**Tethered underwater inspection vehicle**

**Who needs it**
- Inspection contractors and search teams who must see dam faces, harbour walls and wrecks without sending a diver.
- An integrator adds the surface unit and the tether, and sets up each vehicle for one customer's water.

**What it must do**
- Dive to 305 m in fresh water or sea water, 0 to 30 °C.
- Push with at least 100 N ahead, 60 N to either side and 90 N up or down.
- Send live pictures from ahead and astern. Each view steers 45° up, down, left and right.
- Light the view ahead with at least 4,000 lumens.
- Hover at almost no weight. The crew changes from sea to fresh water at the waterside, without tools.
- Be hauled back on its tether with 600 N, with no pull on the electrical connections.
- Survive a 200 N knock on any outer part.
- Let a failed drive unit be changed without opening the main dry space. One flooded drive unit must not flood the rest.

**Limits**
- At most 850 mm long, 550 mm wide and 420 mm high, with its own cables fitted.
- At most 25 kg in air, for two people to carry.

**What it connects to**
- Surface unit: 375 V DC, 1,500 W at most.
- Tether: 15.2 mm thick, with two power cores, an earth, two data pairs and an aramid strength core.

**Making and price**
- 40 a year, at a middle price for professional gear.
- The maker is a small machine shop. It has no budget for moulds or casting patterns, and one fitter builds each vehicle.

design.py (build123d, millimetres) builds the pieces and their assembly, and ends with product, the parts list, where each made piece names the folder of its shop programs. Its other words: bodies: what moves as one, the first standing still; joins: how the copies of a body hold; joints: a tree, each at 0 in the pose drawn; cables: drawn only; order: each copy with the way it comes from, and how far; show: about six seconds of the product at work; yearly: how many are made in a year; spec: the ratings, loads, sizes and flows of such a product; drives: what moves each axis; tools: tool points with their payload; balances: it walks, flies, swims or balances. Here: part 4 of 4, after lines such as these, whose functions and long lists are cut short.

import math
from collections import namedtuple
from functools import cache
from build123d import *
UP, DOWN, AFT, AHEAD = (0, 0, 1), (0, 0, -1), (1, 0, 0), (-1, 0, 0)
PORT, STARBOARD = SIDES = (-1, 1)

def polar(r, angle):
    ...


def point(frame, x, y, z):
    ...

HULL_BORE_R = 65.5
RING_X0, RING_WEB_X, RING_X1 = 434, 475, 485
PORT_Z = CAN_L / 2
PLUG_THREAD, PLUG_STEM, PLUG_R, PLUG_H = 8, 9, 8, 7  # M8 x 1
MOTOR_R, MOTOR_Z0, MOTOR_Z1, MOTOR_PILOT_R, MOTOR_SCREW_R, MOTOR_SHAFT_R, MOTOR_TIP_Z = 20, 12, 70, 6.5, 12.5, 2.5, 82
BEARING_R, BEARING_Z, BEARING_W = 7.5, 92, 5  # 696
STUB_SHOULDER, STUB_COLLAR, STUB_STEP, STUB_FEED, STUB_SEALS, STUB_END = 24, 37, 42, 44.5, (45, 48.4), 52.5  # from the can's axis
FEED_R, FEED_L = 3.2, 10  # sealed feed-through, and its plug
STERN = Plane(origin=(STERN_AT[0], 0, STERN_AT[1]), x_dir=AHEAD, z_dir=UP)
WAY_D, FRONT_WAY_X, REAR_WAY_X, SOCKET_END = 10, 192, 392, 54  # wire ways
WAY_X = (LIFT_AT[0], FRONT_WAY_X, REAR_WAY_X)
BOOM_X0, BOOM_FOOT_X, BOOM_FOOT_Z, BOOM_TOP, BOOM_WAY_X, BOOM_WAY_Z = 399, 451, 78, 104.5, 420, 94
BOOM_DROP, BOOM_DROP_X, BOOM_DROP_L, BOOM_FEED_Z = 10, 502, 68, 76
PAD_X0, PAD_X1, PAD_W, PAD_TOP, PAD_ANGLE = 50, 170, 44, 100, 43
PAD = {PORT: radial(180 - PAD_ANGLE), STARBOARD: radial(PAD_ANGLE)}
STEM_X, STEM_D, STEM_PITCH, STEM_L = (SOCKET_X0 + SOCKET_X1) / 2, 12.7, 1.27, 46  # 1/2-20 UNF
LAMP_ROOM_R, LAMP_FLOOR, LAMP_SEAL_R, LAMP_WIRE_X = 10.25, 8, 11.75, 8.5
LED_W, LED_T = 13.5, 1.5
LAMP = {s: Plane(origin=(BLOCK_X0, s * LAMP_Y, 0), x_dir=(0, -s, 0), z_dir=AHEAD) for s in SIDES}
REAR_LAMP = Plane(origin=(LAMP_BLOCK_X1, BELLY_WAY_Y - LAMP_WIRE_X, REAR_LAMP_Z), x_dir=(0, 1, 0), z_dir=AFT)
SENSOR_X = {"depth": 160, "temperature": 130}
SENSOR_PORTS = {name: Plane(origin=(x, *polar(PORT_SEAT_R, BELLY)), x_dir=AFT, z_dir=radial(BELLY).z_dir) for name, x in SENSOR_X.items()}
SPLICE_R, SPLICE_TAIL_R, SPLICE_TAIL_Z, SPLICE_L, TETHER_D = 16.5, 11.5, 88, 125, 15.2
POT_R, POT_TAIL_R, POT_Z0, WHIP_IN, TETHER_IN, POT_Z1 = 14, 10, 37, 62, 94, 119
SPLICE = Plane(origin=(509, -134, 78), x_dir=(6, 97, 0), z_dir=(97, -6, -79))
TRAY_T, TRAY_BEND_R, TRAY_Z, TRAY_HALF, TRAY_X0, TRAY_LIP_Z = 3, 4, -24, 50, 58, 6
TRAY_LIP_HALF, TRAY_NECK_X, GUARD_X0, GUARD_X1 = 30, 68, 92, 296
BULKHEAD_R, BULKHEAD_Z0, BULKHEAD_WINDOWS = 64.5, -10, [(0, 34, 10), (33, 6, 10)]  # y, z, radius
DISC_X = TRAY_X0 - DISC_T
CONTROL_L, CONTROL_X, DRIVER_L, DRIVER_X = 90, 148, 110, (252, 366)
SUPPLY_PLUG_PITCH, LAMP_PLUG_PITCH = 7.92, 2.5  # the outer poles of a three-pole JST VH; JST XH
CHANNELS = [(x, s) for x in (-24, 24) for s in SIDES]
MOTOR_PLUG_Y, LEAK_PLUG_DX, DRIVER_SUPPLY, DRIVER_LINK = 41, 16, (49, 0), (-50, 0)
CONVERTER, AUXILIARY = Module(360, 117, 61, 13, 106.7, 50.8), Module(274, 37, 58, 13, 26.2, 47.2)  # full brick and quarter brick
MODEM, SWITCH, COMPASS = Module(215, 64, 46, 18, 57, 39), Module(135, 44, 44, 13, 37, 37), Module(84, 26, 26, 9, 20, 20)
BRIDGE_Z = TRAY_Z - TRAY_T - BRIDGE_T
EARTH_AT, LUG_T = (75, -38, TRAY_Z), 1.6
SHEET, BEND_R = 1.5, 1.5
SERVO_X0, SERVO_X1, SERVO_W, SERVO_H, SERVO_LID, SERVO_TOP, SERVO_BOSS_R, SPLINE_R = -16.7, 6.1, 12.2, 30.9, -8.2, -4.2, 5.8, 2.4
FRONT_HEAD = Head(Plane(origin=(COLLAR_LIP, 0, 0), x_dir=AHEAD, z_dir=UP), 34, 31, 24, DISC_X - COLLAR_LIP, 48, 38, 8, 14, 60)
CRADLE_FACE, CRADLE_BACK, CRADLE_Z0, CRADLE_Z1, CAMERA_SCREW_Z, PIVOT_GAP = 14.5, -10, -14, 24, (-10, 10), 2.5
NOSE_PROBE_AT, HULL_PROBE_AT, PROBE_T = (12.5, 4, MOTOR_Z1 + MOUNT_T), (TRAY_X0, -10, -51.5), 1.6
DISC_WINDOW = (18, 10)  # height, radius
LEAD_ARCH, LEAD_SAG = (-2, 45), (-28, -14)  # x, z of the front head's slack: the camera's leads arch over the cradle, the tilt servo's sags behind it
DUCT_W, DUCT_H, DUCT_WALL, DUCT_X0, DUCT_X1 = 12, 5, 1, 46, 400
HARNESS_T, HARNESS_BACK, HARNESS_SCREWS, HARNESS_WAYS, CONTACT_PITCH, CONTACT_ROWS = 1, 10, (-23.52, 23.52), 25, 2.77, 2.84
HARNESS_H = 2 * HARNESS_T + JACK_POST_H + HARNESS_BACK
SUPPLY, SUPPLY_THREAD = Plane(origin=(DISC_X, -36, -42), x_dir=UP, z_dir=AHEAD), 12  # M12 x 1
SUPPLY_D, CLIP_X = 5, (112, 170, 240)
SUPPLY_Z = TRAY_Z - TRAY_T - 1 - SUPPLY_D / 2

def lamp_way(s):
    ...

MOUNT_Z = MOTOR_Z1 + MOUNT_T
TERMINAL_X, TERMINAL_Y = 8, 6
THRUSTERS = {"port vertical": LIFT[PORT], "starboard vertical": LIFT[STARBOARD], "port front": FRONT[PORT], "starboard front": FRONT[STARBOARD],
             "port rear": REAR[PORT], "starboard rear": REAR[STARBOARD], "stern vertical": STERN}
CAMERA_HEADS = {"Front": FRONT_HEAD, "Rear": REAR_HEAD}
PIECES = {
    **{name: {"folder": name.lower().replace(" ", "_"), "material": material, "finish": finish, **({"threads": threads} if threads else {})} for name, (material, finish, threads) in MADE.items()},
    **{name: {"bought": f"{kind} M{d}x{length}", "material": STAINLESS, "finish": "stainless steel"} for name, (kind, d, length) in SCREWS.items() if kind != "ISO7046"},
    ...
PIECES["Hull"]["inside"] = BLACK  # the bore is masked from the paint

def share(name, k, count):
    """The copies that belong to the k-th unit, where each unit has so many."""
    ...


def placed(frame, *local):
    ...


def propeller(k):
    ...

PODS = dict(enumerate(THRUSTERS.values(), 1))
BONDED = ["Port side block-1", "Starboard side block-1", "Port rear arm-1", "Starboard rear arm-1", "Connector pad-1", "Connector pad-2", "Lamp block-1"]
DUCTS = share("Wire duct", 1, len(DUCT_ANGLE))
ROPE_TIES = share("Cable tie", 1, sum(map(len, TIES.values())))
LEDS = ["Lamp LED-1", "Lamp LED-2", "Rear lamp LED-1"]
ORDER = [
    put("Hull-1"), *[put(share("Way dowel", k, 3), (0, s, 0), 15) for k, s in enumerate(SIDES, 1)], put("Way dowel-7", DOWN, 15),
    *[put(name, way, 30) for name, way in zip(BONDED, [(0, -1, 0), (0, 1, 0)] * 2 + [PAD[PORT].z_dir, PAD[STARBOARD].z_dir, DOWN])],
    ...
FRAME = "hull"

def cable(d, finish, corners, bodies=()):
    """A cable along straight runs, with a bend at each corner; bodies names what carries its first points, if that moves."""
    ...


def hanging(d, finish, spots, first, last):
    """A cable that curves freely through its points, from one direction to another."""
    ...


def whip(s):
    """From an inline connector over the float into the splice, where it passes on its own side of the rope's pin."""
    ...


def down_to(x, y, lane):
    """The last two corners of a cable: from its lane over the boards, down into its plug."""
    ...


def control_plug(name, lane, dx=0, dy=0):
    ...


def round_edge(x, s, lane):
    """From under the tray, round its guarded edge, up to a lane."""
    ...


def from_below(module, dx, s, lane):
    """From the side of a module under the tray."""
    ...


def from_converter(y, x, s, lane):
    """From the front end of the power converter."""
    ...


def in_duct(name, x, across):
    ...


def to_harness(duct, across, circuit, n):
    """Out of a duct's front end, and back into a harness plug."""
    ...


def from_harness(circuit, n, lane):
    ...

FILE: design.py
def thruster_leads(k, name, frame):
    """Two motor leads and the leak probe's twin lead: in the can to its feed-through, from its plug through mount and duct to the harness plug, and on the tray to the driver."""
    board_x, (dx, s), row = DRIVER_X[k > 4], CHANNELS[(k - 1) % 4], (k - 1) // 2
    for pin, offset, d, finish in ((0, -1.6, 1.6, "red plastic"), (1, 1.6, 1.6, "black plastic"), (2.5, 0, 1, "white plastic")):
        gap, lane = MOTOR_R + d / 2 + 0.1, 12 + 4 * (k % 4) + offset
        start = ([(TERMINAL_X, math.copysign(TERMINAL_Y, offset), MOTOR_Z0 - 3), (14.2, offset, MOTOR_Z0 - 3), (gap, offset, MOTOR_Z0 + 3.8)] if offset else
                 [(NOSE_PROBE_AT[0] + 3, 0, MOUNT_Z + 1.2), (gap, 0, MOTOR_Z1 + 0.3)])
        yield cable(d, finish, [point(frame, *p) for p in (*start, (gap, offset, PORT_Z + (1 if offset else -1)), (STUB_FEED - FEED_L, offset, PORT_Z + (1 if offset else -1)))])
        way = [point(frame, x, offset, PORT_Z) for x in (STUB_FEED + FEED_L, SOCKET_END + 2.5)]
        if frame is STERN:
            y, top = -offset, BOOM_DROP_X + (BOOM_TOP - BOOM_WAY_Z) * math.tan(math.radians(BOOM_DROP))
            yield cable(d, finish, [*way, (top + 1, y, BOOM_WAY_Z + 1), (BOOM_WAY_X, y, BOOM_WAY_Z + 1), (BOOM_WAY_X, y, BOOM_FEED_Z + FEED_L)])
            way = [(BOOM_WAY_X, y, BOOM_FEED_Z - FEED_L), (BOOM_WAY_X, y, 56), in_duct("boom", DUCT_X1 + 8, y), *to_harness("boom", y, name, pin)]
        else:
            across = 2.6 * (row - 1) + offset / 2
            way += [in_duct(s, WAY_X[row] + 1 + frame.y_dir.X * offset, across), *to_harness(s, across, name, pin)]
        yield cable(d, finish, way)
        plug_x = board_x + dx + (math.copysign(2, offset) if offset else math.copysign(LEAK_PLUG_DX, dx))
        yield cable(d, finish, from_harness(name, pin, lane + 6) + down_to(plug_x, s * MOTOR_PLUG_Y, lane + 6))


def lamp_leads(name, lamp, duct):
    """From the LED's two pads, through the liner and the block's ways, to a duct."""
    top = LAMP_FLOOR + LED_T + 0.55
    for pin, (pole, finish) in enumerate(((-1, "red plastic"), (1, "black plastic"))):
        apart = 0.65 * pole
        inside = [point(lamp, *p) for p in ((6, 5.5 * pole, top), (LAMP_WIRE_X, apart, top), (LAMP_WIRE_X, apart, -1))]
        if lamp is REAR_LAMP:
            across = 3 + apart
            way = [(REAR_WAY_X + apart, *inside[-1][1:]), in_duct(duct, REAR_WAY_X + apart, across)]
        else:
            hole, across = lamp_way(duct), -apart
            end = Vector(hole.at) + Vector(hole.along) * hole.depth
            way = [end + lamp.y_dir * apart, in_duct(duct, end.X, across)]
        yield cable(1, finish, inside + way + to_harness(duct, across, name, pin))
        yield cable(1, finish, from_harness(name, pin, 8 + apart) + control_plug(name, 8 + apart, dx=pole * LAMP_PLUG_PITCH / 2))


def sensor_leads(name, across, lane):
    """Each bends over inside its port and lies under the belly duct from there on."""
    port, pin = SENSOR_PORTS[name], 0.5 + 2 * bool(across)
    yield cable(2, "grey plastic", [point(port, 0, 0, -PLUG_STEM), in_duct("belly", SENSOR_X[name], across), *to_harness("belly", across, "sensors", pin)])
    yield cable(2, "grey plastic", from_harness("sensors", pin, lane) + control_plug(name, lane))


def servo_lead(corners, bodies=()):
    """Ground, 5 V and pulse."""
    return [cable(0.9, f"{colour} plastic", [Vector(p) + Vector(0.6, 0.7, 0) * n for p in corners], bodies) for n, colour in ((-1, "brown"), (0, "red"), (1, "orange"))]


def head_leads(k, end, head):
    """Camera and tilt servo hang in a slack loop from the window behind them; the pan servo stands still."""
    name, at = end.lower(), lambda *p: point(head.frame, *p)
    moving, top, low = [f"{name} cradle"] * (5 if head is FRONT_HEAD else 3), CRADLE_FACE + head.camera_t / 2, -head.floor - SHEET - SERVO_H + 4

    def window(y):
        if head is FRONT_HEAD:
            return [at(8 - head.back, y, DISC_WINDOW[0]), at(-head.back - 22, y, DISC_WINDOW[0])]
        side, z, _ = BULKHEAD_WINDOWS[1]
        return [(RING_X0 + 10, side + y, -30), (RING_X0 + 10, side + y, z), (RING_X0 - 22, side + y, z)]

    arch_x, arch_z = LEAD_ARCH if head is FRONT_HEAD else (-16, CRADLE_Z1 + 5)
    sag = [(-SERVO_W / 2, 12), *([(-14, 12), LEAD_SAG] if head is FRONT_HEAD else [(-18, 12)])]
    for y, d, ending in ((-3, 2.5, from_below(SWITCH, 12 * k - 18, STARBOARD, 24 + 6 * k)[::-1]), (0, 1.6, control_plug(f"{name} camera", 30))):
        yield cable(d, "black plastic", [at(top, y, head.camera / 2), at(top, y, arch_z), at(arch_x, y, arch_z), *window(y), *ending], moving)
    yield from servo_lead([*[at(x, head.half - SERVO_H + 3, z) for x, z in sag], *window(4), *control_plug(f"{name} tilt", 34)], moving if head is FRONT_HEAD else moving[:2])
    if head is FRONT_HEAD:
        way = [at(SERVO_X0, 0, low), at(12 - head.back, 0, low), at(6 - head.back, 0, low + 2.5), at(-head.back - 20, 0, low + 2.5), *round_edge(100, PORT, 8)]
    else:
        way = [at(SERVO_X0, 0, low), at(-head.back - 20, 0, low)]
    yield from servo_lead(way + control_plug(f"{name} pan", 8 if head is FRONT_HEAD else 32))


def inlet(s, across):
    """From a bulkhead connector's stem, forward through the disc's notch."""
    end = PAD_TOP - STEM_L
    return [point(PAD[s], x, across, z) for x, z in ((STEM_X, end), (STEM_X, end - 5), (DISC_X + 4, end - 3), (DISC_X - 10, end))]


def supply_leads():
    """375 V and earth, apart from all other leads: sleeved 600 V cores to the supply plug, then a sheathed cable in clips under the tray."""
    y, loop = SUPPLY.origin.Y, HARNESS_H + 12
    for n, colour in ((-2.1, "red"), (0, "green"), (2.1, "black")):
        yield cable(2, f"{colour} plastic", [*inlet(PORT, n), (DISC_X - 8 + n, -53, 18), (DISC_X - 8 + n, -53, -22), (DISC_X - loop, n - 48, -34), point(SUPPLY, 0, n, loop), point(SUPPLY, 0, n, HARNESS_H)])
    yield cable(SUPPLY_D, "orange plastic", [point(SUPPLY, 0, 0, -HARNESS_BACK), point(SUPPLY, 0, 0, -28), (CLIP_X[0] - 12, y, SUPPLY_Z), (CLIP_X[-1] + 10, y, SUPPLY_Z), (AUXILIARY.x, y + 2, CONVERTER_Z + 2),
                                             (CONVERTER_END - 12, -24, CONVERTER_Z), (CONVERTER_END, -24, CONVERTER_Z)])
    yield cable(2, "green plastic", [point(SUPPLY, 0, 4, -HARNESS_BACK), point(SUPPLY, 0, 4, -40), *round_edge(GUARD_X0 + 4, PORT, 4), *[Vector(EARTH_AT) + Vector(x, 0, z) for x, z in ((23, 20), (23, 2.1), (7, 2.1))]])
    for y, colour in ((-19, "red"), (-16, "black")):  # on to the control converter
        yield cable(2, f"{colour} plastic", [(CONVERTER_END, y, CONVERTER_Z - 3), (AUXILIARY.x + 10, y, CONVERTER_Z - 3), (AUXILIARY.x + 10, y, TRAY_Z - TRAY_T - AUXILIARY.height)])


CONVERTER_END, CONVERTER_Z = CONVERTER.x - CONVERTER.length / 2, BRIDGE_Z - 8
LOOP_X = DISC_X - HARNESS_H - 8
HARNESS_DETOUR = {"boom": [(LOOP_X, *polar(HULL_BORE_R - 1.2, 120))], "belly": [(LOOP_X, *polar(HULL_BORE_R - 4, 305))]}  # round the glare shield and the front base
WHIPS = {PORT: [(208, -81, 77), (268, -85, 88), (319, -92, 108), (357, -92, 137), (389, -76, 165), (416, -48, 181), (441, -25, 169), (462, -26, 146), (474, -49, 130), (476, -93, 126), (486, -116, 112)],
         STARBOARD: [(215, 76, 92), (300, 55, 120), (358, 22, 129), (410, 26, 126), (450, 11, 126), (464, -32, 123), (465, -67, 129), (468, -100, 124), (478, -118, 106)]}
# Rails. 375 V DC, 4 A: from the surface unit, whose switch and ground-fault trip are the stop circuit, by tether, port connector and supply plug to both converters.
#   That connector's third contact earths the tray, and through its screws the heat bridge and the rear ring.
#   24 V, 50 A: from the power converter to the two driver boards alone (12 AWG). 24 V, 6 A: from the control converter to the control board (18 AWG), whose regulators give 12 V, 1 A and 5 V, 2 A.
# Thrusters 1-4: driver board 1; 5-7: driver board 2, whose fourth bridge is spare. Each bridge limits its current to 7 A (49 A for all) and reports it: the controller throttles back over 4.8 A
#   and stops a fouled propeller. It takes 0.25 s or more to slow a thruster, since the converter can't take the rotor's energy back. Each motor has two 18 AWG leads; its leak probe ends beside them.
# Lamps: 24 V, 0.96 A each, dimmed by two MOSFETs on the control board; a third switches the rear lamp. The water cools them: the controller must hold them to a twentieth, and the rear lamp off, until the depth sensor is under water.
# Servos, compass, depth and temperature sensors, hull leak probe: 5 V plugs of the control board.
# Cameras, modem and Ethernet module: 12 V plugs of the control board. Data: starboard connector, modem, Ethernet module, cameras; the modem's serial port to the control board; I2C to the drivers.
# Each pin-out has a JST plug of its own: leak probes PH 2, servos PH 3, sensors PH 4, modem PH 5, lamps XH 2, driver links XH 3, 12 V loads ZH 2, motors VH 2, control supply VH 3.
# Leads that come through the hull's wall lie under ducts and end in three plugs, which go on the tray's disc from the front once the tray is home.
CABLES = [
    hanging(TETHER_D, "#e8cc08 rubber", [point(SPLICE, 0, 0, TETHER_IN), point(SPLICE, 0, 0, SPLICE_L + 12)], SPLICE.z_dir, SPLICE.z_dir),
    whip(PORT), whip(STARBOARD),
    *supply_leads(),
    cable(2, "blue plastic", [*inlet(STARBOARD, 0)[:-1], point(PAD[STARBOARD], LOOP_X, 0, PAD_TOP - STEM_L + 4), *to_harness(STARBOARD, 0, "data", 1.5)[-2:]]),
    cable(2, "blue plastic", from_harness("data", 1.5, 14) + from_below(MODEM, -14, STARBOARD, 14)[::-1]),
    *[lead for k, thruster in enumerate(THRUSTERS.items(), 1) for lead in thruster_leads(k, *thruster)],
    *lamp_leads("port lamp", LAMP[PORT], PORT), *lamp_leads("starboard lamp", LAMP[STARBOARD], STARBOARD), *lamp_leads("rear lamp", REAR_LAMP, "belly"),
    *[lead for k, head in enumerate(CAMERA_HEADS.items(), 1) for lead in head_leads(k, *head)],
    *[cable(3, finish, from_converter(y + 2 * pole, up - 2 * pole, STARBOARD, 22) + down_to(x + DRIVER_SUPPLY[0], 3.6 * pole, 26))
      for x, y, up in zip(DRIVER_X, (0, 8), (262, 274)) for pole, finish in ((1, "red plastic"), (-1, "black plastic"))],
    *[cable(1.6, finish, from_below(AUXILIARY, dx, STARBOARD, 28) + control_plug("supply", 38 + pole, dy=pole * SUPPLY_PLUG_PITCH / 2)) for dx, pole, finish in ((8, -1, "red plastic"), (11, 1, "black plastic"))],
    *[cable(2.5, "grey plastic", control_plug(name, lane)[::-1] + down_to(x + DRIVER_LINK[0], 0, lane)) for name, x, lane in zip(("front link", "rear link"), DRIVER_X, (8, 18))],
    cable(2.5, "grey plastic", from_below(MODEM, -14, PORT, 10) + control_plug("modem", 10)), cable(1.6, "grey plastic", from_below(SWITCH, 0, PORT, 14) + control_plug("switch", 14)),
    cable(2.5, "blue plastic", [(MODEM.x - MODEM.length / 2 + 7, 0, TRAY_Z - 12), (SWITCH.x + SWITCH.length / 2 - 7, 0, TRAY_Z - 12)]),
    cable(2, "grey plastic", [(COMPASS.x, 0, TRAY_Z + COMPASS.height), (COMPASS.x, 0, 4), *control_plug("compass", 4)]),
    *sensor_leads("depth", -2.2, 14), *sensor_leads("temperature", 0, 16),
    cable(1, "white plastic", [*[Vector(HULL_PROBE_AT) + Vector(x, 0, -4) for x in (PROBE_T, 16)], *round_edge(100, STARBOARD, 4), *control_plug("leak", 4)]),
]

SPIN = [f"{name} propeller" for name in THRUSTERS]
CAMERA_RANGE = [-45, 45]  # the controller's limits, as is the speed of 60 degrees a second


def running(*turns):
    """Where the seven propellers stand, in turns that draw the vehicle toward the shroud; left-handed ones run the other way."""
    return {name: 360 * n * (-1) ** k for k, (name, n) in enumerate(zip(SPIN, turns))}


product = {
    "name": "Tethered underwater inspection ROV",
    "yearly": 40,
    "pieces": PIECES,
    "bodies": {
        FRAME: ["Hull-1"],
        **{name: [propeller(k), *share("Coupling set screw", k, 2), *[f"{piece}-{k}" for piece in ("Motor rotor", "Coupling", "Propeller shaft", "Bearing inner ring", "E-clip", "Drive pin", "Propeller nut")]] for k, name in enumerate(SPIN, 1)},
        **{f"{end.lower()} yoke": [f"{end} yoke-1", f"Pivot bush-{k}", *share("Servo horn", k, 2), *share("Horn screw", k, 4)] for k, end in enumerate(CAMERA_HEADS, 1)},
        **{f"{end.lower()} cradle": [f"{end} cradle-1", f"{end} camera-1", f"Servo-{2 * k}", f"Pivot screw-{k}", f"Pivot nut-{k}", *share("Servo screw", 2 * k, 2), *share("Servo nut", 2 * k, 2),
                                     *share("Cradle screw", k, 2)] for k, end in enumerate(CAMERA_HEADS, 1)},
    },
    "joins": [
        *[[name, "Hull-1", "glue"] for name in (*BONDED, *DUCTS, *share("Way dowel", 1, 7), *share("Skid leg", 1, 2))],  # solvent cement
        *[[f"Way dowel-{k}", BONDED[n], "glue"] for k, n in enumerate((0, 0, 2, 1, 1, 3, 6), 1)], *[[f"Way plug-{k}", "Stern boom-1", "glue"] for k in (1, 2)],
        *[[name, skid, "glue"] for k, skid in enumerate(("Port skid-1", "Starboard skid-1"), 1) for name in (f"Rear skid cap-{k}", *share("Skid leg", 1, 2))],
        *[[f"Wire stub-{k}", f"Motor can-{k}", "weld"] for k in PODS],  # by laser with 4047 filler, all round, so that the finished bores stay round
        *[[f"Feed-through-{k}", f"Wire stub-{k}", "glue"] for k in PODS], ["Feed-through-8", "Hull-1", "glue"],  # epoxy: a flooded can stays shut off from the hull
        *[[f"Leak probe-{k}", f"Motor mount-{k}", "glue"] for k in PODS],  # right behind the bearing, where a leak comes first in any attitude
        *[[f"Thruster plug-{k}", f"Feed-through-{k}", "press"] for k in range(1, 9)], *[[f"Harness plug-{k}", f"Harness socket-{k}", "press"] for k in (1, 2)],
        ["Supply plug-1", "Supply socket-1", "press"],  # plugged by hand, as are those above; contact springs and latches are not drawn
        *[[name, "Tray-1", "glue"] for name in (*share("Edge guard", 1, 2), *share("Cable clip", 1, len(CLIP_X)))],
        ["Desiccant-1", "Tray-1", "glue"], ["Strain rope-1", "Quick link-1", "linked"], ["Splice potting-1", "Splice sleeve-1", "glue"],
        ["Splice pin-1", "Splice potting-1", "glue"], ["Strain rope-1", "Rope pin-1", "linked"], ["Rope pin-1", "Splice sleeve-1", "press"],
        *[[clip, "Rope pin-1", "snap"] for clip in share("Rope pin clip", 1, 2)], *[[tie, "Strain rope-1", "tie"] for tie in ROPE_TIES],
        *[[f"Drive pin-{k}", f"Propeller shaft-{k}", "press"] for k in PODS],  # only a push fit, m6 in H7; the hub's closed slot keeps it in
        *[[f"Mount pin-{k}", f"Motor mount-{k}", "press"] for k in PODS],  # m6 in H7, shut in between motor and nose
        *[[seal, f"Motor nose-{k}", "press"] for k in PODS for seal in share("Shaft seal", k, 2)],  # behind the retainer; the oversize of the case and the grip of the lip are not drawn
        *[[f"E-clip-{k}", f"Propeller shaft-{k}", "snap"] for k in PODS],
        *[[led, f"Lamp body-{k}", "glue"] for k, led in enumerate(LEDS, 1)],  # thermal adhesive
        *[[f"Motor jacket-{k}", f"Motor-{k}", "glue"] for k in PODS],  # thermal adhesive, gap toward the stub; heat paste to the can
        *[[f"{name}-{k}", f"Lamp body-{k}", "glue"] for k in (1, 2, 3) for name in ("Wire liner", "Reflector")],  # silicone
        ["Inline connector-1", "Bulkhead connector-1", "press"], ["Data inline connector-1", "Data bulkhead connector-1", "press"],  # plugged by hand; their rubber sockets grip the pins
        *[[f"Pivot bush-{k}", f"{end} yoke-1", "press"] for k, end in enumerate(CAMERA_HEADS, 1)],  # under the pivot screw's head; its oversize is not drawn
        ["Quick link-1", "Shackle-1", "linked"],
    ],
    "joints": [
        *[{"name": name, "type": "hinge", "on": FRAME, "moves": name, "at": placed(frame, 0, 0, BEARING_Z), "axis": list(frame.z_dir)} for name, frame in zip(SPIN, THRUSTERS.values())],
        *[{"name": f"{end.lower()} {name}", "type": "hinge", "on": on, "moves": f"{end.lower()} {moves}", "at": placed(head.frame, 0, 0, 0), "axis": list(axis), "range": CAMERA_RANGE}
          for end, head in CAMERA_HEADS.items() for name, on, moves, axis in (("pan", FRAME, "yoke", UP), ("tilt", f"{end.lower()} yoke", "cradle", -head.frame.y_dir))],
    ],
    "drives": [
        *[{"joint": name, "by": [f"Motor-{k}", f"Motor rotor-{k}"], "rated": 0.2, "peak": 0.3, "speed": 4500 * 6} for k, name in enumerate(SPIN, 1)],
        *[{"joint": name, "by": [f"Servo-{k}", f"Servo horn-{k}"], "rated": 0.06, "peak": 0.18, "speed": 60} for k, name in enumerate(("front pan", "front tilt", "rear pan", "rear tilt"), 1)],
    ],
    "tools": [{"on": f"{end} camera-1", "at": placed(head.frame, head.lens_tip - 1, 0, 0), "payload_kg": 0} for end, head in CAMERA_HEADS.items()],
    "balances": True,  # it swims
    "cables": CABLES,
    "order": ORDER,
    "show": [
        {"light": True, "seconds": 0.4},
        {"move": running(3, 3, 0, 0, 0, 0, -3), "seconds": 1.2, "steady": True},  # dive
        {"move": {**running(4, 4, -4, -4, -4, -4, -4), "front tilt": -35}, "seconds": 1.5, "steady": True},  # run ahead, looking at the bottom
        {"move": {**running(5, 5, -6, -2, -6, -2, -5), "front pan": 45, "front tilt": 0, "rear pan": -45}, "seconds": 1.2, "steady": True},  # turn on the spot
        {"move": {**running(6, 6, -6, -2, -6, -2, -6), "front pan": -45, "front tilt": 20, "rear pan": 30, "rear tilt": -30}, "seconds": 2.4},  # hover and look round
        {"move": {"front pan": 0, "front tilt": 0, "rear pan": 0, "rear tilt": 0}, "seconds": 1.2},
    ],
    "spec": {"size": [737, 508, 330], "grams": 20400, "depth_m": 305, "volts": 375, "watts": 1500, "ip": 68},
}
